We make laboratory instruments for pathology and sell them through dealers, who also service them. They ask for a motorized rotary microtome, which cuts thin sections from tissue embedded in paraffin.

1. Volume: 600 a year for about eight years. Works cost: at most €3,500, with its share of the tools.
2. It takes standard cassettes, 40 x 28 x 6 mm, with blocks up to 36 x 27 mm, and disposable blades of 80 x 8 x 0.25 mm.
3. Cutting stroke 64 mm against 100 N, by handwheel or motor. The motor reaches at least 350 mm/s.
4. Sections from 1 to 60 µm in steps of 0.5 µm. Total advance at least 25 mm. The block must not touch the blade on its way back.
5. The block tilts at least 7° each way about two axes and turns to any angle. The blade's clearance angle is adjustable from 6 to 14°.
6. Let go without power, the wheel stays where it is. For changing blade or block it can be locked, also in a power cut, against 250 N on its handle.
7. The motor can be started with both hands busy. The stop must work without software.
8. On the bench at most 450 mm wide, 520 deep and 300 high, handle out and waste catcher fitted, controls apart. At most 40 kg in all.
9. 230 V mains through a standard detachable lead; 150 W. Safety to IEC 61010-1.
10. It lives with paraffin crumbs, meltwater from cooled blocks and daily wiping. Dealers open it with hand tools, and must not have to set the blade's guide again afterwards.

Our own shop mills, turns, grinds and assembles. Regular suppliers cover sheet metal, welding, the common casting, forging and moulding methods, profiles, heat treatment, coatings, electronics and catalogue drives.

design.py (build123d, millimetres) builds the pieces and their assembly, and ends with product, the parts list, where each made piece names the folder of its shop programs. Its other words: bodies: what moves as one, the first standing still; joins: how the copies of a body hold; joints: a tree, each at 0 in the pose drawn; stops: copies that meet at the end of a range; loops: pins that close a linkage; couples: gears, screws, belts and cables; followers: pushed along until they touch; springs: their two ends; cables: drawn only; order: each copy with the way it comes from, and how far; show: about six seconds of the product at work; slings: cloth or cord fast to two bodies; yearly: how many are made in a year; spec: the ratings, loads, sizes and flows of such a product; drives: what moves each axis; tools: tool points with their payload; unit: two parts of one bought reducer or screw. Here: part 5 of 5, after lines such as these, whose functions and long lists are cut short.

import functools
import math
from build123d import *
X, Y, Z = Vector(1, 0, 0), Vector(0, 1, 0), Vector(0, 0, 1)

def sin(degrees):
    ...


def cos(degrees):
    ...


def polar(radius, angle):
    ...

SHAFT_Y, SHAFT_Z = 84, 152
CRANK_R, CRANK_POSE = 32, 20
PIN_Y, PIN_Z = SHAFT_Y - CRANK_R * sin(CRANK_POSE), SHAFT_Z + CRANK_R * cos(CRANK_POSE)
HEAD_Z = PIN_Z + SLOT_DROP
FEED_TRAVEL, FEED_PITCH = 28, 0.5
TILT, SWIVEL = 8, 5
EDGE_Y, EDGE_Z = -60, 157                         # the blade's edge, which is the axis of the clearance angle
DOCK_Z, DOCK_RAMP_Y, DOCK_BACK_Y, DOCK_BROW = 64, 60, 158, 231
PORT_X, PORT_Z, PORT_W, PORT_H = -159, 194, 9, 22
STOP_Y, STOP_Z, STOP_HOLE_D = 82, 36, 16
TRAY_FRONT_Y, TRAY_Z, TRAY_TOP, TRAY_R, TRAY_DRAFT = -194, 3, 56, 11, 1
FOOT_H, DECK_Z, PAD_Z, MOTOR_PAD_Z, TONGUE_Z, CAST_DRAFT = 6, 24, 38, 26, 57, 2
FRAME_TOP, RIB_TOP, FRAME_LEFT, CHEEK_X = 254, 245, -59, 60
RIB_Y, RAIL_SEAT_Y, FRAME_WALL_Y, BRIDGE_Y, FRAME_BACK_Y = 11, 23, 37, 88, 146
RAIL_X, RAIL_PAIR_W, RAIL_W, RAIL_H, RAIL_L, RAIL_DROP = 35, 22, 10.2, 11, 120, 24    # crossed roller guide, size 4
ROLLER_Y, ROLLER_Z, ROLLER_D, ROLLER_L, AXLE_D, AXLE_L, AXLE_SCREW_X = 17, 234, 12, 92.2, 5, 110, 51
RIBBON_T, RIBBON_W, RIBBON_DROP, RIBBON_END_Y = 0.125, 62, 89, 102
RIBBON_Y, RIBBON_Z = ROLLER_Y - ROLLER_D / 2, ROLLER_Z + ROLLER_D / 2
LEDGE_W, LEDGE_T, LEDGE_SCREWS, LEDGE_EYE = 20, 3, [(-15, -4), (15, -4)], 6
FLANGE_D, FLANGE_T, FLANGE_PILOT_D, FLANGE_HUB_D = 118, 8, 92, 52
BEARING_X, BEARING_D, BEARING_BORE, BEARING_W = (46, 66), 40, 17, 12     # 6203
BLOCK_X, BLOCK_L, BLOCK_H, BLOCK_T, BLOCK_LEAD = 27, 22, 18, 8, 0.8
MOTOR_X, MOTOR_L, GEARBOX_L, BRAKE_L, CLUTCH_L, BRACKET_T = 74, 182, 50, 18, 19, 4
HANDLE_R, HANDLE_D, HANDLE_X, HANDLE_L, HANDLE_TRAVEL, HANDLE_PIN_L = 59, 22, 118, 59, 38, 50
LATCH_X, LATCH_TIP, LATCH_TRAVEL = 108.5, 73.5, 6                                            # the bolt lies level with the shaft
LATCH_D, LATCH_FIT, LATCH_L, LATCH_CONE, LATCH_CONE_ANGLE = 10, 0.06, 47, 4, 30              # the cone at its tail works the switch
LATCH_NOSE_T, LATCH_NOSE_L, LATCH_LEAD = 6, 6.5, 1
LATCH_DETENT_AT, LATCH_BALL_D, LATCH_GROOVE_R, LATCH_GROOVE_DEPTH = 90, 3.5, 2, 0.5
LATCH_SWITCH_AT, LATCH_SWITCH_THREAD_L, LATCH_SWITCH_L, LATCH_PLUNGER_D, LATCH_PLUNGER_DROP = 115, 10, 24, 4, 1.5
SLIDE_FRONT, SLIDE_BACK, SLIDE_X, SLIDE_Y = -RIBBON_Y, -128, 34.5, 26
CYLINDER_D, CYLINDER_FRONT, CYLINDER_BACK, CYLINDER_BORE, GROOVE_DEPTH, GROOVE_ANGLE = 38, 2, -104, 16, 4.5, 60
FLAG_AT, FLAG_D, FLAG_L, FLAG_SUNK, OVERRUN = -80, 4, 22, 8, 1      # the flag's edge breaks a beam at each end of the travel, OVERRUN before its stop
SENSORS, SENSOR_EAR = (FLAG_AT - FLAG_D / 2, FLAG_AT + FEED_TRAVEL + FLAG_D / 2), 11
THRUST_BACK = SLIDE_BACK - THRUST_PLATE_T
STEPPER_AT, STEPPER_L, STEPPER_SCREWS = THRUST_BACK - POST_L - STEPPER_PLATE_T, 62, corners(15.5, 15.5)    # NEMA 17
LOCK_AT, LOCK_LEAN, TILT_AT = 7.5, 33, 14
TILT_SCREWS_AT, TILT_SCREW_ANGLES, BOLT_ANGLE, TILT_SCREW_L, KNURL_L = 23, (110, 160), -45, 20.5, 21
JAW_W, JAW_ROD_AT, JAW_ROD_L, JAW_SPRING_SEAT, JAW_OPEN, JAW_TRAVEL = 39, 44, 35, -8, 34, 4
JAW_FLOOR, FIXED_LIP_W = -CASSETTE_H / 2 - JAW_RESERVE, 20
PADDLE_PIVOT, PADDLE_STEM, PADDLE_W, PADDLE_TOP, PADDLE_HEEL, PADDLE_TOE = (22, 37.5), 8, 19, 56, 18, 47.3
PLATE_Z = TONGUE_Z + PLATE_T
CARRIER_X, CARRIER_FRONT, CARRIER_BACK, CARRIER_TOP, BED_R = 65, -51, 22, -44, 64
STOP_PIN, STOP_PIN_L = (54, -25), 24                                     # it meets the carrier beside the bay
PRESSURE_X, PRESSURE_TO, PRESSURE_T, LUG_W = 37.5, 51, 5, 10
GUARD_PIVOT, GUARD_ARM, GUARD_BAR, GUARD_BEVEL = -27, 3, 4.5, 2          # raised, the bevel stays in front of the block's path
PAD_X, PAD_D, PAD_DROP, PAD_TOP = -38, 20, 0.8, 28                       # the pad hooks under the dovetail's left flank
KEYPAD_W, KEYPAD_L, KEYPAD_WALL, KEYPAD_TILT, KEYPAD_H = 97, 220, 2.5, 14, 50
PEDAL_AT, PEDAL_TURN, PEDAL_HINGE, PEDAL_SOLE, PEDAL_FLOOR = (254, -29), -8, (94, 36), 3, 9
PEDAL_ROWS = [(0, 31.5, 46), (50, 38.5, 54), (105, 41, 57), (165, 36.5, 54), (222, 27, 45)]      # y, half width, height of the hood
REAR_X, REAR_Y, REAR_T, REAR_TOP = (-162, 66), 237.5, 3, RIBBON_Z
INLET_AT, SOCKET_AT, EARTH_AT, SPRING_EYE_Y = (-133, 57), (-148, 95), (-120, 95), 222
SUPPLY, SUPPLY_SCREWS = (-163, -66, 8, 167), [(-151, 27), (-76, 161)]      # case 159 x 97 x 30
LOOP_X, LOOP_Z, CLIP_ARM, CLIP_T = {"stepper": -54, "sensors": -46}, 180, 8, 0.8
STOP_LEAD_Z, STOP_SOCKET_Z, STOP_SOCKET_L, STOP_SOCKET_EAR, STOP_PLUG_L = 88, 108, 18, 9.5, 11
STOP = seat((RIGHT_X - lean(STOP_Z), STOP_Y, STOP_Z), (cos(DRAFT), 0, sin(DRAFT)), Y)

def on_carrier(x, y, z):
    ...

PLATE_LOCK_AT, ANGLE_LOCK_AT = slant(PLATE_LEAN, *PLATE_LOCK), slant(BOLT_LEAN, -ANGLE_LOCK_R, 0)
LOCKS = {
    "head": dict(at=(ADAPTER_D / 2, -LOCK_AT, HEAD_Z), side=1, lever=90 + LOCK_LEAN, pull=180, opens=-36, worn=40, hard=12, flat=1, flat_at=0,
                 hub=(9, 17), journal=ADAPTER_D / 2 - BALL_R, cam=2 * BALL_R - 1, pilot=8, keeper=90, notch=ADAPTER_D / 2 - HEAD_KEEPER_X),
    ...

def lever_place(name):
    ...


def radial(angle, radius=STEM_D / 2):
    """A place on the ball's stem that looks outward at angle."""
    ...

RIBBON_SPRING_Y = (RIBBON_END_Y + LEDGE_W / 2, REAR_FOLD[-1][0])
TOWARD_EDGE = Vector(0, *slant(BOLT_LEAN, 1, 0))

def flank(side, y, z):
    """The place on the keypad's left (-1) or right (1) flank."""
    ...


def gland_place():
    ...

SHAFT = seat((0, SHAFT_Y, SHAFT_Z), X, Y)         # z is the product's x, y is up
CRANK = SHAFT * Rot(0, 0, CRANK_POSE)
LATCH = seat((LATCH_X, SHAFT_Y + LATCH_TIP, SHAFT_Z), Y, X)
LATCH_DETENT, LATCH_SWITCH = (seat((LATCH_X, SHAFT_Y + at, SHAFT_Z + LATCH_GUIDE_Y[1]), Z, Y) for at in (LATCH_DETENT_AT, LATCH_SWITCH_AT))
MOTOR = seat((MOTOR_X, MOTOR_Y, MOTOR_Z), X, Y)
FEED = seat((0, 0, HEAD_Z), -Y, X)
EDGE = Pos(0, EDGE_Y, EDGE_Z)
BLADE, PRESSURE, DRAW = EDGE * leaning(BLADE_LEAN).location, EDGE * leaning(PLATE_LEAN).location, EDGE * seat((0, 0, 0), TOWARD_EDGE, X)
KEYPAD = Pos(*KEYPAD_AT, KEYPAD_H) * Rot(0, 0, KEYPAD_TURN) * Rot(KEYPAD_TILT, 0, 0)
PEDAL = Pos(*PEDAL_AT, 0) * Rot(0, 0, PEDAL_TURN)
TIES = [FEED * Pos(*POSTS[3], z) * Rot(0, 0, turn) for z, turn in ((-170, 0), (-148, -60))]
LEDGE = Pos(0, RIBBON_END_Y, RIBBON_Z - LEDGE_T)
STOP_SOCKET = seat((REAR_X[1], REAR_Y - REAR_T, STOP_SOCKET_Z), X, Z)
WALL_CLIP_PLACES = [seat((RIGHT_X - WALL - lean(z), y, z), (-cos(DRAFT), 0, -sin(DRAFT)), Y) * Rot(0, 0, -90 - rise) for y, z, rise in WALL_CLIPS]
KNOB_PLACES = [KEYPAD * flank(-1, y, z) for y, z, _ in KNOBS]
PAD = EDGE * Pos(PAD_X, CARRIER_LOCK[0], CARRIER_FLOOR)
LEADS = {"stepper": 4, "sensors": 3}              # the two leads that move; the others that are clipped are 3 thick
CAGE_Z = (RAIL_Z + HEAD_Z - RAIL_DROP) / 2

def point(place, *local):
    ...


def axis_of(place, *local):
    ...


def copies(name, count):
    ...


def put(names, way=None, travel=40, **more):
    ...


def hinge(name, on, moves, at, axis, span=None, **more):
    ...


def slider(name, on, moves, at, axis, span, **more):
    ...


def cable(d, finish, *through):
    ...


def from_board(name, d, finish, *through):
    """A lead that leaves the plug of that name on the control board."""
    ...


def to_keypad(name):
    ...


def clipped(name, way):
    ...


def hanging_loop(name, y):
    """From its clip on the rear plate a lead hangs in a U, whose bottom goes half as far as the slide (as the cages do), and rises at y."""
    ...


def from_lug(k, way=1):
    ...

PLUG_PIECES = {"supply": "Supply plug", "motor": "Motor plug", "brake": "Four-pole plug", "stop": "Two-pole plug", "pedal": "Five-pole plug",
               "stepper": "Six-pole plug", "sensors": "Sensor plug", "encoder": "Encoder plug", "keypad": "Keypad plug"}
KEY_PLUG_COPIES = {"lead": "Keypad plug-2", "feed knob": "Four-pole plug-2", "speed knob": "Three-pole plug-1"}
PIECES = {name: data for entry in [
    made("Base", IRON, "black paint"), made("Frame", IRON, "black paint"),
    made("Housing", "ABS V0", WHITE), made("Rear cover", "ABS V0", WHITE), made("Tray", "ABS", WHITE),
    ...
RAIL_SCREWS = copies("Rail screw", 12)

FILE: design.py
BODIES = {
    "frame": ["Base-1"],
    "crank": ["Crankshaft-1", "Crank arm-1", "Arm pin-1", "Crank pin-1", "Bearing sleeve-1", *copies("Bearing inner ring", 2), "Key-1", "Code wheel-1", "Shaft pulley-1",
              "Handwheel-1", "Balance weight-1", "Wheel washer-1", "Wheel screw-1", "Wheel cap-1", "Cap ring-1", "Handle pin-1", "Handle screw-1"],
    "handle": ["Handle-1", "Handle ring-1"],
    "wheel lock": ["Wheel lock bolt-1", "Wheel lock knob-1"], "detent": ["Detent ball-1"], "switch plunger": ["Switch plunger-1"],
    "rotor": ["Motor shaft-1", "Motor pulley-1", "Pulley screw-1"],
    "slide": ["Slide-1", "Liner-1", "Rail-3", "Rail-4", *RAIL_SCREWS[6:], "Ribbon-1", *copies("Ribbon screw", 2), *copies("Wedge", 2),
              *copies("Wedge spring", 2), *copies("Wedge screw", 2), *copies("Thrust bearing", 2), "Thrust plate-1", "Spindle bush-1", *copies("Post", 4), "Stepper plate-1",
              *copies("Post screw", 4), "Stepper-1", *copies("Stepper screw", 4), *copies("End sensor", 2), *copies("Sensor screw", 4), *copies("Cable tie", 2)],
    "link block": ["Link block-1"], "ledge": ["Ribbon ledge-1", *copies("Ledge screw", 2)],
    "left cage": ["Roller cage-1"], "right cage": ["Roller cage-2"],
    "spindle": ["Spindle-1", "Wave washer-1", *copies("Lock nut", 2), "Coupling-1", *copies("Coupling screw", 2), "Stepper shaft-1"],
    "cylinder": ["Feed cylinder-1", "Flag pin-1", "Feed nut-1", *copies("Nut screw", 2), "Nut adjuster-1", "Adapter-1", *copies("Adapter screw", 3), "Spring bolt-1",
                 "Thrust piece-1", "Head keeper-1"],
    "upper tilt screw": ["Tilt screw-1"], "side tilt screw": ["Tilt screw-2"], "spring bolt": ["Spring bolt pin-1"],
    "clamp": ["Ball stud-1", "Head adjuster-1", "Clamp body-1", *copies("Stud screw", 2), "Fixed jaw-1", *copies("Jaw screw", 2), *copies("Jaw pin", 2), "Clamp pin-1", "Flank pin-1", "Cassette-1"],
    "jaw": ["Sprung jaw-1", "Jaw rod-1", "Jaw guide-1"], "clamp lever": ["Clamp lever-1"],
    "head lock": ["Head eccentric-1", "Lever-1", "Lever screw-1"],
    "carrier lock": ["Carrier eccentric-1", "Lever-2", "Lever screw-2"],
    "angle lock": ["Angle eccentric-1", "Lever-3", "Lever screw-3"],
    "plate lock": ["Plate eccentric-1", "Long lever-1", "Lever screw-4"],
    "carrier": ["Carrier base-1", "Carrier keeper-1", "Angle keeper-1"], "pressure pad": ["Pressure pad-1", "Lock adjuster-1"],
    "draw bolt": ["Draw bolt-1", "Lock adjuster-2", "Draw nut-1"],
    "segment": ["Segment-1", "Plate keeper-1", "Blade seat-1", *copies("Seat screw", 2), "Side block-1", "Left side block-1", *copies("Block screw", 2), "Pressure plate-1",
                *copies("Guard pin", 2), *copies("Heel screw", 2), "Plate spring-1"],
    "blade": ["Blade-1"], "ribbon roller": ["Ribbon roller-1"], "guard": ["Guard-1"], "tray": ["Tray-1", *copies("Pad", 4)], "tread": ["Pedal tread-1"], "stop button": ["Stop button head-1"],
    "feed knob": ["Feed knob-1", "Knob shaft-1"], "speed knob": ["Speed knob-1", "Knob shaft-2"]}

ARM_DROP = CRANK_R * cos(CRANK_POSE)
BLOCK_SHIFT = CRANK_R * sin(CRANK_POSE)
TILT_TURNS = 2 / 0.8 * 360                        # 2 mm outward
CARRIER_STOP = STOP_PIN[1] - 2.5 - EDGE_Y - CARRIER_BACK
CAM_WORK = {"head": "Thrust piece-1", "carrier": "Lock adjuster-1", "angle": "Lock adjuster-2", "plate": "Pressure plate-1"}
OPEN = {name: {f"{name} lock": lock["opens"]} for name, lock in LOCKS.items()}
BACKED_OFF = {**OPEN["head"], "upper tilt screw": TILT_TURNS, "side tilt screw": TILT_TURNS}


def lock_joint(name, on):
    lock = LOCKS[name]
    return hinge(f"{name} lock", on, f"{name} lock", lock["at"], X, sorted((lock.get("hard", lock["worn"]), lock["opens"])), holds_by=[f"{name.capitalize()} eccentric-1", CAM_WORK[name]])


JOINTS = [
    hinge("handwheel", "frame", "crank", (BEARING_X[1], SHAFT_Y, SHAFT_Z), X),
    hinge("motor", "frame", "rotor", MOTOR.position, X),
    slider("stroke", "frame", "slide", (0, RAIL_SEAT_Y, HEAD_Z), Z, [-CRANK_R - ARM_DROP, CRANK_R - ARM_DROP]),
    slider("link block", "slide", "link block", (BLOCK_X, PIN_Y, PIN_Z), Y, [BLOCK_SHIFT - CRANK_R, BLOCK_SHIFT + CRANK_R]),
    *[slider(name, "frame", name, (s * RAIL_X, RAIL_SEAT_Y, CAGE_Z), Z, [(-CRANK_R - ARM_DROP) / 2, (CRANK_R - ARM_DROP) / 2]) for name, s in (("left cage", -1), ("right cage", 1))],
    slider("feed", "slide", "cylinder", FEED.position, -Y, [-OVERRUN, FEED_TRAVEL + OVERRUN]),
    hinge("spindle", "slide", "spindle", point(FEED, 0, 0, THRUST_BACK), -Y),
    {"name": "head", "type": "ball", "on": "cylinder", "moves": "clamp", "at": point(FEED, 0, 0, TILT_AT), "axis": list(-Y),
     "range": {"tilt": [-TILT, TILT], "lean": [-TILT, TILT], "turn": [-180, 180]}, "after": BACKED_OFF, "holds_by": ["Thrust piece-1", "Head adjuster-1"]},
    *[{**hinge(name, "cylinder", name, point(FEED * radial(a)), axis_of(FEED * radial(a), 0, 0, 1), [0, TILT_SCREW_L / 0.8 * 360]), "type": "screw", "pitch": 0.8, "comes_out": True}
      for name, a in zip(("upper tilt screw", "side tilt screw"), TILT_SCREW_ANGLES)],
    slider("spring bolt", "cylinder", "spring bolt", point(FEED * radial(BOLT_ANGLE)), axis_of(FEED * radial(BOLT_ANGLE), 0, 0, 1), [-2, 2]),
    hinge("clamp lever", "clamp", "clamp lever", point(FEED, 0, *PADDLE_PIVOT), X, [0, JAW_OPEN], holds_by="hand"),
    slider("jaw", "clamp", "jaw", point(FEED, 0, 0, JAW_ROD_AT), -Z, [0, JAW_TRAVEL]),
    lock_joint("head", "cylinder"),
    slider("carrier", "frame", "carrier", (0, EDGE_Y, PLATE_Z), Y, [-90, CARRIER_STOP], comes_out=True, after=OPEN["carrier"], holds_by=["Pressure pad-1", "Dovetail-1"]),
    lock_joint("carrier", "carrier"),
    slider("pressure pad", "carrier", "pressure pad", PAD.position, -Z, [0, PAD_DROP]),
    hinge("clearance angle", "carrier", "segment", EDGE.position, X, [-SWIVEL, SWIVEL], after=OPEN["angle"], holds_by=["Draw nut-1", "Segment-1"]),
    lock_joint("angle", "carrier"),
    slider("draw bolt", "carrier", "draw bolt", on_carrier(0, *ANGLE_LOCK_AT), TOWARD_EDGE, [0, 1]),
    lock_joint("plate", "segment"),
    slider("blade", "segment", "blade", EDGE.position, -X, [0, 110], comes_out=True, after=OPEN["plate"], holds_by=["Pressure plate-1", "Blade-1"]),
    slider("ledge", "frame", "ledge", LEDGE.position, Y, [-CRANK_R - ARM_DROP, CRANK_R - ARM_DROP]),
    hinge("ribbon roller", "frame", "ribbon roller", (0, ROLLER_Y, ROLLER_Z), X),
    hinge("guard", "segment", "guard", point(PRESSURE, 0, GUARD_PIVOT, -PRESSURE_T / 2), X, [-168, 0]),
    slider("handle", "crank", "handle", point(CRANK, 0, HANDLE_R, HANDLE_X), X, [0, HANDLE_TRAVEL], holds_by=["Handle ring-1", "Handle pin-1"]),
    # Pushed forward with the head at the top, the bolt holds the wheel with or without the mains
    slider("wheel lock", "frame", "wheel lock", point(LATCH, 0, 0, LATCH_L / 2), -Y, [0, LATCH_TRAVEL], after={"handwheel": -CRANK_POSE}, holds_by=["Detent ball-1", "Wheel lock bolt-1"]),
    slider("detent", "frame", "detent", LATCH_DETENT.position, Z, [0, LATCH_GROOVE_DEPTH]),
    slider("switch plunger", "frame", "switch plunger", LATCH_SWITCH.position, -Z, [0, LATCH_PLUNGER_DROP]),
    slider("tray", "frame", "tray", (0, TRAY_FRONT_Y, 0), -Y, [0, 160], loose=True),
    hinge("pedal", "frame", "tread", point(PEDAL, 0, *PEDAL_HINGE), axis_of(PEDAL, 1, 0, 0), [0, 8], holds_by=["Pedal-1", "Pedal tread-1"]),
    slider("stop button", "frame", "stop button", STOP.position, axis_of(STOP, 0, 0, -1), [0, 3], holds_by=["Stop button-1", "Stop button head-1"]),
    *[hinge(name, "frame", name, place.position, axis_of(place, 0, 0, 1)) for name, place in zip(("feed knob", "speed knob"), KNOB_PLACES)]]

# Dowels go in with retaining compound; set screws and the screws of handle and wheel with thread locker; only the fits are listed
JOINS = [[a if a[-1].isdigit() else a + "-1", b if b[-1].isdigit() else b + "-1", how] for how, pairs in {
    "press": [*[(d, "Base") for d in copies("Frame dowel", 2)], ("Crank arm", "Crankshaft"), ("Arm pin", "Crank arm"), ("Crank pin", "Crank arm"),
              *[(r, "Crankshaft") for r in copies("Bearing inner ring", 2)],
              ("Cap ring", "Handwheel"), ("Cap ring", "Wheel cap"), ("Spindle bush", "Thrust plate"), ("Clamp pin", "Clamp body"),
              *[(d, "Dovetail") for d in copies("Dovetail dowel", 2)], ("Stop pin", "Base"), ("Jaw guide", "Sprung jaw"),
              *[(p, "Clamp body") for p in ("Flank pin", *copies("Jaw pin", 2))], *[(i, "Housing") for i in copies("Leg insert", 2)],
              *[(p, "Pressure plate") for p in copies("Guard pin", 2)], *[(n, "Rear plate") for n in copies("Clinch nut", 6)],
              *[(c, "Housing") for c in copies("Cap", 5)], ("Feed knob", "Knob shaft-1"), ("Speed knob", "Knob shaft-2")],
    "snap": [("Large blank", "Keypad shell"), ("Small blank", "Keypad shell"), ("Grommet", "Housing"), ("Stop plug", "Stop socket")],
    "tie": [(t, "Post-4") for t in copies("Cable tie", 2)],
    "glue": [*[(r, "Bearing flange") for r in copies("Bearing outer ring", 2)], ("Flag pin", "Feed cylinder"), ("Liner", "Slide"), ("Balance weight", "Handwheel"), ("Keypad overlay", "Keypad shell"),
             ("Ribbon", "Slide"), ("Wiper", "Housing"), *[(c, "Housing") for c in copies("Wall clip", 2)],
             *[(p, "Tray" if k < 4 else "Keypad bottom") for k, p in enumerate(copies("Pad", 8))]],
    "solder": [*[(p, "Control board") for p in PLUG_PIECES.values()],
               *[(p, "Keypad board") for p in ["Display", *copies("Key switch", 11), *copies("Lamp", 2), *KEY_PLUG_COPIES.values()]]]}.items() for a, b in pairs]

KEYPAD_UP, KEYPAD_RIGHT = Vector(axis_of(KEYPAD, 0, 0, 1)), Vector(axis_of(KEYPAD, 1, 0, 0))
FLANK_OUT, GLAND_OUT = Vector(axis_of(KNOB_PLACES[0], 0, 0, 1)), Vector(axis_of(KEYPAD * gland_place(), 0, 0, 1))
BLADE_OUT, PLATE_OUT, STOP_OUT = (Vector(axis_of(place, 0, 0, 1)) for place in (BLADE, PRESSURE, STOP))


def group(name, *steps):
    return {"group": name, "steps": list(steps)}

def lock_group(name, handle):
    out, shaft = axis_of(lever_place(name), 0, 0, 1), f"{name.capitalize()} eccentric"
    return group(f"{name} lock", put(shaft), put(handle, out, 15), put(f"Lever screw-{list(LOCKS).index(name) + 1}", out, 20))


ORDER = [
    put("Base"), put(copies("Foot", 4), -Z, 20), put(copies("Frame dowel", 2), Z, 25), put("Frame", Z, 30), put(copies("Frame bolt", 6), -Z),
    group("cylinder", put("Feed cylinder"), put("Feed nut", Y), put(copies("Nut screw", 2) + ["Nut adjuster"], Y, 25), put("Spindle", Y, 70)),
    group("thrust", put("Thrust plate"), put("Spindle bush", Y, 15)),
    group("stepper", put(["Stepper", "Stepper shaft"]), put("Stepper plate", -Y, 25), put(copies("Stepper screw", 4), -Y, 20)),
    group("slide", put("Slide"), put("Liner", -Y, 110), put("@cylinder", Y, 140), put("Flag pin", Z, 30), put(copies("Wedge", 2), -X, 25), put(copies("Wedge spring", 2), -X, 20),
          put(copies("Wedge screw", 2), -X, 15), put("Thrust bearing-1", Y), put("@thrust", Y), put(copies("Post", 4), Y, 25), put("Thrust bearing-2", Y, 30),
          put("Wave washer", Y, 30), put("Lock nut-1", Y, 30), put("Lock nut-2", Y, 30), put("Coupling", Y, 20), put("@stepper", Y, 30), put(copies("Post screw", 4), Y, 20),
          put(copies("Coupling screw", 2), Z, 15), put(copies("End sensor", 2), Z, 20), put(copies("Sensor screw", 4), Z, 20),
          put(["Rail-3", "Rail-4"], -Y, 20), put(RAIL_SCREWS[6:], -Y, 25)),
    put("@slide", -Y, 240), put("Rail-2", Z, 190), put(RAIL_SCREWS[3:6], -Y, 25), put("Rail-1", Z, 190), put(copies("Roller cage", 2), Z, 150),
    put(copies("Preload screw", 5), -X, 20), put(RAIL_SCREWS[:3], -Y, 25),
    group("crank", put("Crankshaft"), put("Crank arm", -X, 20), put("Arm pin", axis_of(CRANK, 1, 0, 0)), put("Crank pin", -X, 25), put("Link block", -X, 15)),
    group("shaft unit", put("Bearing flange"), put(["Bearing outer ring-1", "Bearing inner ring-1"], -X, 20), put("Bearing sleeve", X, 30), put("Bearing spring", X, 25),
          put(["Bearing outer ring-2", "Bearing inner ring-2"], X, 20), put("@crank", -X, 80)),
    put("@shaft unit", X, 50), put(copies("Flange bolt", 2), X, 25), put("Wheel lock bracket", X, 55), put(copies("Long flange bolt", 2), X, 30),
    put("Key", axis_of(CRANK, 0, 1, 0), 10), put("Code wheel", X, 45), put("Code reader", Z, 25),
    put(copies("Reader screw", 2), X, 20), put("Shaft pulley", X), put("Cable clip-4", X, 10), put("Clip screw-5", X, 15),
    group("motor", put(["Gear motor", "Motor shaft", "Brake", "Clutch"]), put("Motor bracket", X), put(copies("Motor screw", 4), X, 20), put("Motor pulley", X, 25),
          put("Pulley screw", Z, 15)),
    # The belt is laid over the pulleys and tightened by sliding the bracket in its slots; then the bolts are driven home
    put("@motor", Y, 80), put("Belt", in_place="wound"), put(copies("Bracket washer", 2), Z, 8), put(copies("Bracket bolt", 2), Z, 25),
    group("wheel lock", put("Wheel lock guide"), put("Wheel lock bolt", -Y, 50), put(["Detent", "Detent ball"], Z, 20), put(["Wheel lock switch", "Switch plunger"], Z, 20)),
    put("@wheel lock", X, 20), put(copies("Guide screw", 2), -X, 20),
    put("Ribbon roller", -Y, 25), put("Roller axle", -X, 125), put("Axle screw", Z, 15), put("Ribbon", -Y, 140), put(copies("Ribbon screw", 2), -Y, 15), put("Ribbon ledge", Y, 30), put(copies("Ledge screw", 2), Z, 15),
    put("Power supply", Z), put(copies("Supply screw", 2), Z), put("Earth lug-4", Z, 10), put("Base earth screw", Z, 20),
    group("control", put("Control board"), put(PLUG_PIECES.values(), -Y, 15), put(copies("Spacer", 4), Y, 15), put(copies("Board screw", 4), -Y, 15)),
    group("rear", put("Rear plate"), put(copies("Clinch nut", 4), -Y, 10), put(copies("Clinch nut", 6)[4:], Z, 10), put("Mains inlet", Y),
          put(copies("Inlet screw", 2), Y, 15), put("Pedal socket", Y, 20), put("Socket nut", -Y, 20), put("Earth screw", Y, 20),
          *[put(name, -Y, 20) for name in ("Earth lug-1", "Earth nut-1", "Earth lug-2", "Earth lug-3", "Earth nut-2")],
          put(["Cable clip-1", "Wide cable clip", *copies("Cable clip", 7)[4:], "Stop socket"], -Y, 10),
          put([*copies("Clip screw", 2), *copies("Clip screw", 8)[5:], *copies("Socket screw", 2)], -Y, 15),
          put(copies("Cable clip", 3)[1:], Z, 10), put(copies("Clip screw", 4)[2:], Z, 15)),
    put("@rear", Y, 60), put(copies("Rear plate screw", 2), -Z, 25), put("Ribbon spring", Z, 20), put("@control", -X, 110), put(copies("Spacer screw", 4), Y, 15),
    put(copies("Cable tie", 2), in_place="tied"),
    put("Carrier plate", -Y, 160), put("Dovetail", -Y, 140), put([*copies("Dovetail dowel", 2), "Stop pin"], Z, 28), put(copies("Dovetail screw", 2) + copies("Recess screw", 2), Z, 25),
    group("housing", put("Housing"), put(copies("Leg insert", 2), -Z, 15), put(["Stop button", "Stop button head"], STOP_OUT, 40), put("Stop button nut", -STOP_OUT, 35), put("Cap-5", -Y, 10),
          put(copies("Wall clip", 2), -STOP_OUT, 10), put("Wiper", Y, 15)),
    # For service the housing is lifted over the dovetail, which keeps its setting
    put("@housing", path=[[0, 0, 16], [0, -360, 0]]), put(copies("Roof screw", 4), Z, 30), put(copies("Leg screw", 2), -Z), put(copies("Cap", 4), Z, 10),
    put("Grommet", -Y, 15), put("Stop plug", X, 12), put("Wheel lock knob", X, 25),
    put("Rear cover", Y, 70), put(copies("Cover screw", 4), Y),
    # The rings are stretched or pinched into their grooves
    *[group(name, put(piece), put(ring, in_place="opened")) for name, piece, ring in (("handle", "Handle", "Handle ring"), ("wheel cap", "Wheel cap", "Cap ring"))],
    group("handwheel", put("Handwheel"), put("Balance weight", -X, 65), put("@handle", X, 50), put("Handle pin", X, 75), put("Handle screw", -X, 25)),
    put("@handwheel", X), put("Wheel washer", X, 50), put("Wheel screw", X, 65), put("@wheel cap", X, 20),
    lock_group("head", "Lever-1"),
    group("adapter", put("Adapter"), put("Ball stud", Y, 45), put("Head adjuster", -Y, 25), put("Thrust piece", Y, 20), put("@head lock", X, 55), put("Head keeper", Y, 20),
          *[put(f"Tilt screw-{k + 1}", axis_of(FEED * radial(a), 0, 0, 1), 30) for k, a in enumerate(TILT_SCREW_ANGLES)],
          put(["Spring bolt", "Spring bolt pin"], axis_of(FEED * radial(BOLT_ANGLE), 0, 0, 1), 30)),
    put("@adapter", -Y, 20), put(copies("Adapter screw", 3), -Y),
    group("jaw", put("Sprung jaw"), put("Jaw guide", Z, 20)),
    group("clamp", put("Clamp body"), put("Flank pin", -X, 50), put(copies("Jaw pin", 2), -Y, 15), put("Jaw spring", Z), put("@jaw", -Z, 25), put("Jaw rod", Z, 60),
          put("Clamp lever", Z, 20), put("Clamp pin", -X, 50), put("Fixed jaw", -Y, 20), put(copies("Jaw screw", 2), -Y, 20)),
    put("@clamp", -Y, 20), put(copies("Stud screw", 2), -Y, 25),
    # The cassette goes in from the front while the lever holds the jaw open
    put("Cassette", path=[[0, 0, -JAW_TRAVEL / 2], [0, -20, 0]], aside={name: [0, 0, -JAW_TRAVEL] for name in BODIES["jaw"]}),
    lock_group("carrier", "Lever-2"), lock_group("angle", "Lever-3"), lock_group("plate", "Long lever"),
    group("pressure plate", put("Pressure plate"), put("Guard", PLATE_OUT, 15), put("Guard pin-1", -X, 12), put("Guard pin-2", X, 12)),
    group("segment", put("Segment"), put("Draw nut", X, 80), put("Draw bolt", -TOWARD_EDGE, 20), put("Lock adjuster-2", -TOWARD_EDGE, 15), put("Blade seat", BLADE_OUT, 20),
          put(copies("Seat screw", 2), BLADE_OUT, 15), put(["Side block", "Left side block"], BLADE_OUT, 15), put(copies("Block screw", 2), BLADE_OUT, 15),
          put(copies("Heel screw", 2), -PLATE_OUT, 50), put("Plate spring", PLATE_OUT, 20), put("@pressure plate", PLATE_OUT), put("@plate lock", X, 80), put("Plate keeper", Z, 15),
          put("Blade", -X, 110)),
    group("carrier", put("Carrier base"), put("Pressure pad", -Z), put("Lock adjuster-1", Z, 20), put("@carrier lock", -X, 60), put("@segment", TOWARD_EDGE),
          put("@angle lock", X, 80), put(["Carrier keeper", "Angle keeper"], -Z)),
    put("@carrier", -Y, 120),
    group("tray", put("Tray"), put(copies("Pad", 4), -Z, 10)), put("@tray", -Y, 200),
    group("keypad board", put("Keypad board"), put(["Display", *copies("Key switch", 11), *copies("Lamp", 2)], KEYPAD_UP, 15), put(KEY_PLUG_COPIES.values(), -KEYPAD_UP, 15)),
    group("keypad bottom", put("Keypad bottom"), put("Gland", GLAND_OUT, 15), put("Gland nut", -GLAND_OUT, 15), put(copies("Pad", 8)[4:], -Z, 10),
          put("Keypad weight", Z, 15), put(copies("Weight screw", 2), -Z, 15)),
    group("keypad", put("Keypad shell"), put("Keypad overlay", KEYPAD_UP, 10), put("@keypad board", -KEYPAD_UP, 90), put(copies("Keypad screw", 6), -KEYPAD_UP, 20),
          *[put([f"Knob encoder-{k}", f"Knob shaft-{k}"], -FLANK_OUT, 20) for k in (1, 2)], put(copies("Encoder nut", 2), FLANK_OUT, 20), put(["Feed knob", "Speed knob"], FLANK_OUT, 20),
          put(["Large blank", "Small blank"], axis_of(KEYPAD * flank(1, 0, 0), 0, 0, 1), 10), put("@keypad bottom", -KEYPAD_UP, 80), put(copies("Keypad screw", 10)[6:], -KEYPAD_UP, 20)),
    put("@keypad", Z), put(["Pedal", "Pedal tread", "Pedal boot", "Pedal sole"], Z)]

# Rails: mains 100-240 V 1.6 A from the fused, switched inlet to the supply, earth to the rear plate's stud and on to the supply and the base.
#   24 V 6.5 A from the supply to the control board; 5 V 0.5 A from the converter on that board.
# Stop loop, 24 V 0.3 A: the break contacts of the stop button and of the pedal's second stage in series, leads "stop" and "pedal". It feeds the coils of
#   K1 and K2 and the clutch, so a stop opens two contacts in the motor's supply and parts the motor from the wheel. The pedal's first stage is an input.
#   Lead "stop" ends at the stop socket, where the button's own lead plugs in; unplugged, the loop is open.
#   The wheel lock's switch lies in series in it too, on a two-core branch from the back of that socket: the drawn-back bolt holds it closed,
#   and it opens as the bolt's nose enters the notch, so the motor can't run against the lock.
# Cutting motor, 24 V, 3.6 A rated, held to 6 A by the shunt R12 and its amplifier U3: MOSFET Q1 behind the relays K1 and K2, lead "motor".
# Clutch, 0.25 A: Q3, with K2; it is open for work by hand. Brake, 0.25 A: Q2, which is on unless the stop loop (Q4) and the processor (Q5) both
#   release it. Both by lead "brake".
# Stepper, 1 A a phase: driver A1, fed through K1, lead "stepper" in a hanging loop. End sensors, 5 V: processor inputs, lead "sensors" beside it.
# Code reader, 5 V: processor inputs, lead "encoder". Keypad, 5 V and serial link: lead "keypad" through the dock's port.
STEPPER_SOCKET = point(FEED, -27, 0, STEPPER_AT - 34.5)
CABLES = [
    *[cable(2.5, colour, ("frame", (INLET_AT[0] + dx, REAR_Y - 28, INLET_AT[1]), -Y), ("frame", (SUPPLY[0] + 7 + 9.5 * k, SUPPLY[3] - 6, DECK_Z + 15), -Z))
      for k, (dx, colour) in enumerate(((-14, "brown plastic"), (-6, "blue plastic")))],
    cable(2.5, "green plastic", from_lug(0), ("frame", (EARTH_AT[0], 218, 73.5), -Y), ("frame", (-121, 197, 68), -Z), ("frame", (INLET_AT[0] + 10, REAR_Y - 28, INLET_AT[1] + 2), Y)),
    cable(2.5, "green plastic", from_lug(1), ("frame", (-136, 210, 77), -Y), ("frame", (-137, 175, 70), -Y - Z), ("frame", (SUPPLY[0] + 26, SUPPLY[3] - 6, DECK_Z + 15), -Z)),
    cable(2.5, "green plastic", from_lug(3), ("frame", (-116, 204, 42), Z), ("frame", (-112.5, 204, 68), Z), ("frame", (-111, 218, 76.5), Y), from_lug(2, -1)),
    from_board("supply", 4, "red plastic", ("frame", (-124, 168, 92), -Z), ("frame", (SUPPLY[0] + 45, SUPPLY[3] - 6, DECK_Z + 15), -Z)),
    from_board("motor", 4, "red plastic", ("frame", (-104, 186, 122), X), ("frame", point(MOTOR, 0, 36, 16 - MOTOR_L), -Z)),
    from_board("brake", 2.5, "black plastic", ("frame", (-80, 180, 108), X - Z), ("frame", (-50, 172, 90), X), ("frame", (0, 172, 96), X),
               ("frame", point(MOTOR, *polar(28, 135), -GEARBOX_L - BRAKE_L / 2), Y - Z)),
    from_board("brake", 2.5, "black plastic", ("frame", (-80, 177, 106), X - Z), ("frame", (-50, 169, 88), X), ("frame", (-20, 170, 93), X),
               ("frame", point(MOTOR, *polar(28, 135), -GEARBOX_L - BRAKE_L - CLUTCH_L / 2), Y - Z)),
    from_board("stop", 3, "yellow plastic", ("frame", (-71, 199, 116), X - Z / 2), ("frame", (-58, 217, 101), Y + X / 3 - Z / 2), clipped("stop left", X), clipped("stop right", X),
               ("frame", point(STOP_SOCKET, 0, 5, -STOP_SOCKET_L), X)),
    cable(3, "yellow plastic", ("frame", point(LATCH_SWITCH, 0, 0, LATCH_SWITCH_L), Z), ("frame", (92, 205, 210), Y / 3 - X), ("frame", (54, 223, 190), Y / 2 - X - Z),
          clipped("wheel lock", -Z), ("frame", (35, 230, 122), -Z), ("frame", point(STOP_SOCKET, 0, 5, -STOP_SOCKET_L), X)),
    # From the button along the housing's wall, clear of belt and wheel, and through a service loop behind the seam to its plug
    cable(3, "yellow plastic", ("frame", point(STOP, 0, 0, -32), -X), ("frame", (77, 96, STOP_Z), Y), ("frame", (96, 114, STOP_Z + 2), X + Y / 2),
          *[("frame", point(place, 0, 0, 1.5 + CLIP_T), axis_of(place, 0, 1, 0)) for place in WALL_CLIP_PLACES],
          ("frame", (110, 214, 138), Y), ("frame", (103, 230, 124), -Z), ("frame", point(STOP_SOCKET, 0, 5, STOP_PLUG_L), -X)),
    from_board("pedal", 4, "grey plastic", ("frame", (-150, 190, 120), -Z), ("frame", (SOCKET_AT[0], REAR_Y - 12, SOCKET_AT[1]), Y)),
    from_board("stepper", LEADS["stepper"], "grey plastic", ("frame", (-66, 198, 190), X + Z), ("frame", (-54, 216, 205), Y), *hanging_loop("stepper", 153),
               ("slide", point(TIES[0], -8.5, 0, 1), Y), ("slide", (-39.5, 198, HEAD_Z + 8), Y), ("slide", STEPPER_SOCKET, X)),
    from_board("sensors", LEADS["sensors"], "grey plastic", ("frame", (-64, 202, 208), X + Z), ("frame", (-47, 220, 216), Y), *hanging_loop("sensors", 168),
               ("slide", point(TIES[1], -8.5, 0, 1), -Y), ("slide", (-24, 115, HEAD_Z + 36), -Y),
               ("slide", point(FEED, -5, SLIDE_Y + 10, SENSORS[0] - 3), -Y)),
    cable(2, "grey plastic", ("slide", point(FEED, 5, SLIDE_Y + 10, SENSORS[0] + 3), -Y), ("slide", point(FEED, 5, SLIDE_Y + 10, SENSORS[1] - 3), -Y)),
    # The ribbon's middle line, from the slide over the roller to the ledge
    cable(RIBBON_T, "black plastic", ("slide", (0, RIBBON_Y, HEAD_Z + CYLINDER_D / 2 + 1), Z), ("frame", (0, RIBBON_Y, ROLLER_Z), Z), ("frame", (0, ROLLER_Y, RIBBON_Z), Y),
          ("ledge", (0, RIBBON_END_Y - LEDGE_W / 2, RIBBON_Z), Y)),
    from_board("encoder", 3, "grey plastic", ("frame", (-73, 204, 232), Z), ("frame", (-63, 218, 246), X + Y), clipped("top left", X), clipped("top right", X),
               ("frame", (63, 205, 240), -Y), clipped("cheek", -Y), ("frame", point(SHAFT, 0, 46, CHEEK_X + FLANGE_T + 8), -Z)),
    from_board("keypad", 5, "black rubber", ("frame", (PORT_X, DOCK_BACK_Y + 10, PORT_Z), -Y), ("frame", (PORT_X, DOCK_BACK_Y - 5, PORT_Z), -Y),
               ("frame", (-176, 130, 150), (-0.5, -0.3, -1)), ("frame", (-190, 125, 80), (-0.2, 0.3, -1)), ("frame", (-225, 200, 5), (-1, 1, -0.3)), ("frame", (-290, 248, 3), -X),
               ("frame", (-335, 215, 5), -Y),
               ("frame", point(KEYPAD * gland_place(), 0, 0, 16), -GLAND_OUT), ("frame", point(KEYPAD * gland_place(), 0, 0, -8), -GLAND_OUT),
               to_keypad("lead")),
    *[cable(2, "grey plastic", ("frame", point(place, 0, 0, -KEYPAD_WALL - 9), KEYPAD_RIGHT), to_keypad(name))
      for name, place in zip(("feed knob", "speed knob"), KNOB_PLACES)],
    cable(5, "black rubber", ("frame", point(PEDAL, 0, PEDAL_ROWS[-1][0], 12), axis_of(PEDAL, 0, 1, 0)), ("frame", (262, 222, 3), -X), ("frame", (216, 150, 3), -Y - X / 3),
          ("frame", (182, 108, 3), -X), ("frame", (142, 170, 3), Y), ("frame", (120, 285, 3), Y - X), ("frame", (-60, 320, 3), -X), ("frame", (SOCKET_AT[0], 290, 60), Z - Y),
          ("frame", (SOCKET_AT[0], REAR_Y + 12, SOCKET_AT[1]), -Y))]

product = {
    "name": "Motorized rotary microtome",
    "yearly": 600,
    "pieces": PIECES,
    "bodies": BODIES,
    "joins": JOINS,
    "joints": JOINTS,
    "loops": [{"between": ["link block", "crank"], "at": [BLOCK_X + BLOCK_T / 2, PIN_Y, PIN_Z], "axis": list(X)}],
    "couples": [
        {"follows": "motor", "drive": "handwheel", "between": ["Motor pulley-1", "Shaft pulley-1"], "belt": "Belt-1"},
        # It is the spindle that drives the feed
        {"follows": "spindle", "drive": "feed", "ratio": -360 / FEED_PITCH, "between": ["Spindle-1", "Feed nut-1"]},
        {"follows": "ledge", "drive": "stroke", "ratio": 1, "cable": True},
        *[{"follows": name, "drive": "stroke", "ratio": 0.5, "between": [f"Roller cage-{k}", f"Rail-{k + 2}"], "unit": True} for k, name in ((1, "left cage"), (2, "right cage"))]],
    "followers": [{"joint": "jaw", "between": ["Jaw rod-1", "Clamp lever-1"], "toward": -1},
                  {"joint": "pressure pad", "between": ["Lock adjuster-1", "Carrier eccentric-1"], "toward": 1},
                  {"joint": "draw bolt", "between": ["Draw nut-1", "Segment-1"], "toward": -1},
                  {"joint": "spring bolt", "between": ["Spring bolt pin-1", "Ball stud-1"], "toward": -1},
                  {"joint": "detent", "between": ["Detent ball-1", "Wheel lock bolt-1"], "toward": -1},
                  {"joint": "switch plunger", "between": ["Switch plunger-1", "Wheel lock bolt-1"], "toward": 1}],
    "stops": [{"joint": "feed", "at": at, "between": ["Flag pin-1", "Slide-1"]} for at in (-OVERRUN, FEED_TRAVEL + OVERRUN)] + [
        # A lock that is adjusted meets no stop at its tight end: the cam bears on its work from 0 on, and jams there
        *[{"joint": f"{name} lock", "at": lock[end], "between": [f"{name.capitalize()} {piece}-1" for piece in ("eccentric", "keeper")]}
          for name, lock in LOCKS.items() for end in ("opens", "worn") if end == "opens" or "hard" not in lock],
        *[{"joint": "clamp lever", "at": at, "between": ["Clamp lever-1", "Clamp body-1"]} for at in (0, JAW_OPEN)],
        {"joint": "carrier", "at": CARRIER_STOP, "between": ["Carrier base-1", "Stop pin-1"]},
        {"joint": "handle", "at": 0, "between": ["Handle-1", "Handwheel-1"]}, {"joint": "handle", "at": HANDLE_TRAVEL, "between": ["Handle-1", "Handle pin-1"]},
        *[{"joint": "wheel lock", "at": at, "between": ["Wheel lock knob-1", "Wheel lock guide-1"]} for at in (0, LATCH_TRAVEL)],
        {"joint": "guard", "at": 0, "between": ["Guard-1", "Segment-1"]}, {"joint": "guard", "at": -168, "between": ["Guard-1", "Pressure plate-1"]}],
    "springs": [
        {"copy": "Jaw spring-1", "from": ["clamp", point(FEED, 0, JAW_SPRING_SEAT, JAW_ROD_AT)], "to": ["jaw", point(FEED, 0, JAW_FLOOR + JAW_ROD_L, JAW_ROD_AT)]},
        {"copy": "Ribbon spring-1", "from": ["ledge", [0, RIBBON_SPRING_Y[0], RIBBON_Z - LEDGE_T / 2]], "to": ["frame", [0, RIBBON_SPRING_Y[1], RIBBON_Z - LEDGE_T / 2]]}],
    # The ribbon runs over the roller, and draws its ledge forward against the spring as the slide goes down
    "slings": [["Ribbon-1", "slide", "ledge"]],
    "drives": [
        # 0.215 N m x 8 x 3 x 0.87; 3100 rpm / 24 gives 430 mm/s at mid stroke. The brake gives 0.4 N m x 24; it is worked from a key, and needs the mains
        {"joint": "handwheel", "by": ["Gear motor-1", "Motor shaft-1"], "rated": 4.5, "peak": 7.5, "speed": 775, "brake": True},
        # 0.26 N m x 5 x 0.9 on a 0.5 lead at 7% efficiency; 1000 full steps a turn give 0.5 micrometres a step
        {"joint": "feed", "by": ["Stepper-1", "Stepper shaft-1"], "rated": 500, "peak": 1000, "speed": 1}],
    "tools": [{"on": "Clamp body-1", "at": [0, EDGE_Y, HEAD_Z], "payload_kg": 0.05}],
    "cables": CABLES,
    "order": ORDER,
    "show": [{"move": {"guard": -168, **BACKED_OFF}, "seconds": 0.5}, {"move": {"head.tilt": TILT}, "seconds": 0.3}, {"move": {"head.tilt": 0, "head.lean": TILT}, "seconds": 0.3},
             {"move": {"head.lean": 0}, "seconds": 0.3}, {"move": {"guard": 0, **dict.fromkeys(BACKED_OFF, 0)}, "seconds": 0.5}, {"move": {"pedal": 8}, "seconds": 0.2},
             {"move": {"handwheel": 720 - CRANK_POSE}, "seconds": 2.8, "steady": True}, {"move": {"pedal": 0, "feed": 20}, "seconds": 1}, {"move": {"feed": 0}, "seconds": 0.7},
             {"move": {"wheel lock": LATCH_TRAVEL}, "seconds": 0.3}, {"move": {"wheel lock": 0}, "seconds": 0.3}],
    "spec": {"grams": 33000, "volts": 230, "watts": 150,
             "work": [{"drive": "handwheel", "by": "motor", "out": "stroke", "travel": 2 * CRANK_R, "newtons": 100, "rated": 4500}],
             "loads": [{"on": "Clamp body-1", "newtons": 100, "way": [0, 0, 1]}, {"on": "Blade seat-1", "newtons": 100, "way": [0, 0, -1]},
                       # A hand's full force on the locked wheel
                       {"on": "Wheel lock bolt-1", "newtons": 210, "way": [0, 0, -1], "at": point(LATCH, 0, 0, LATCH_NOSE_L / 2)}]},
}
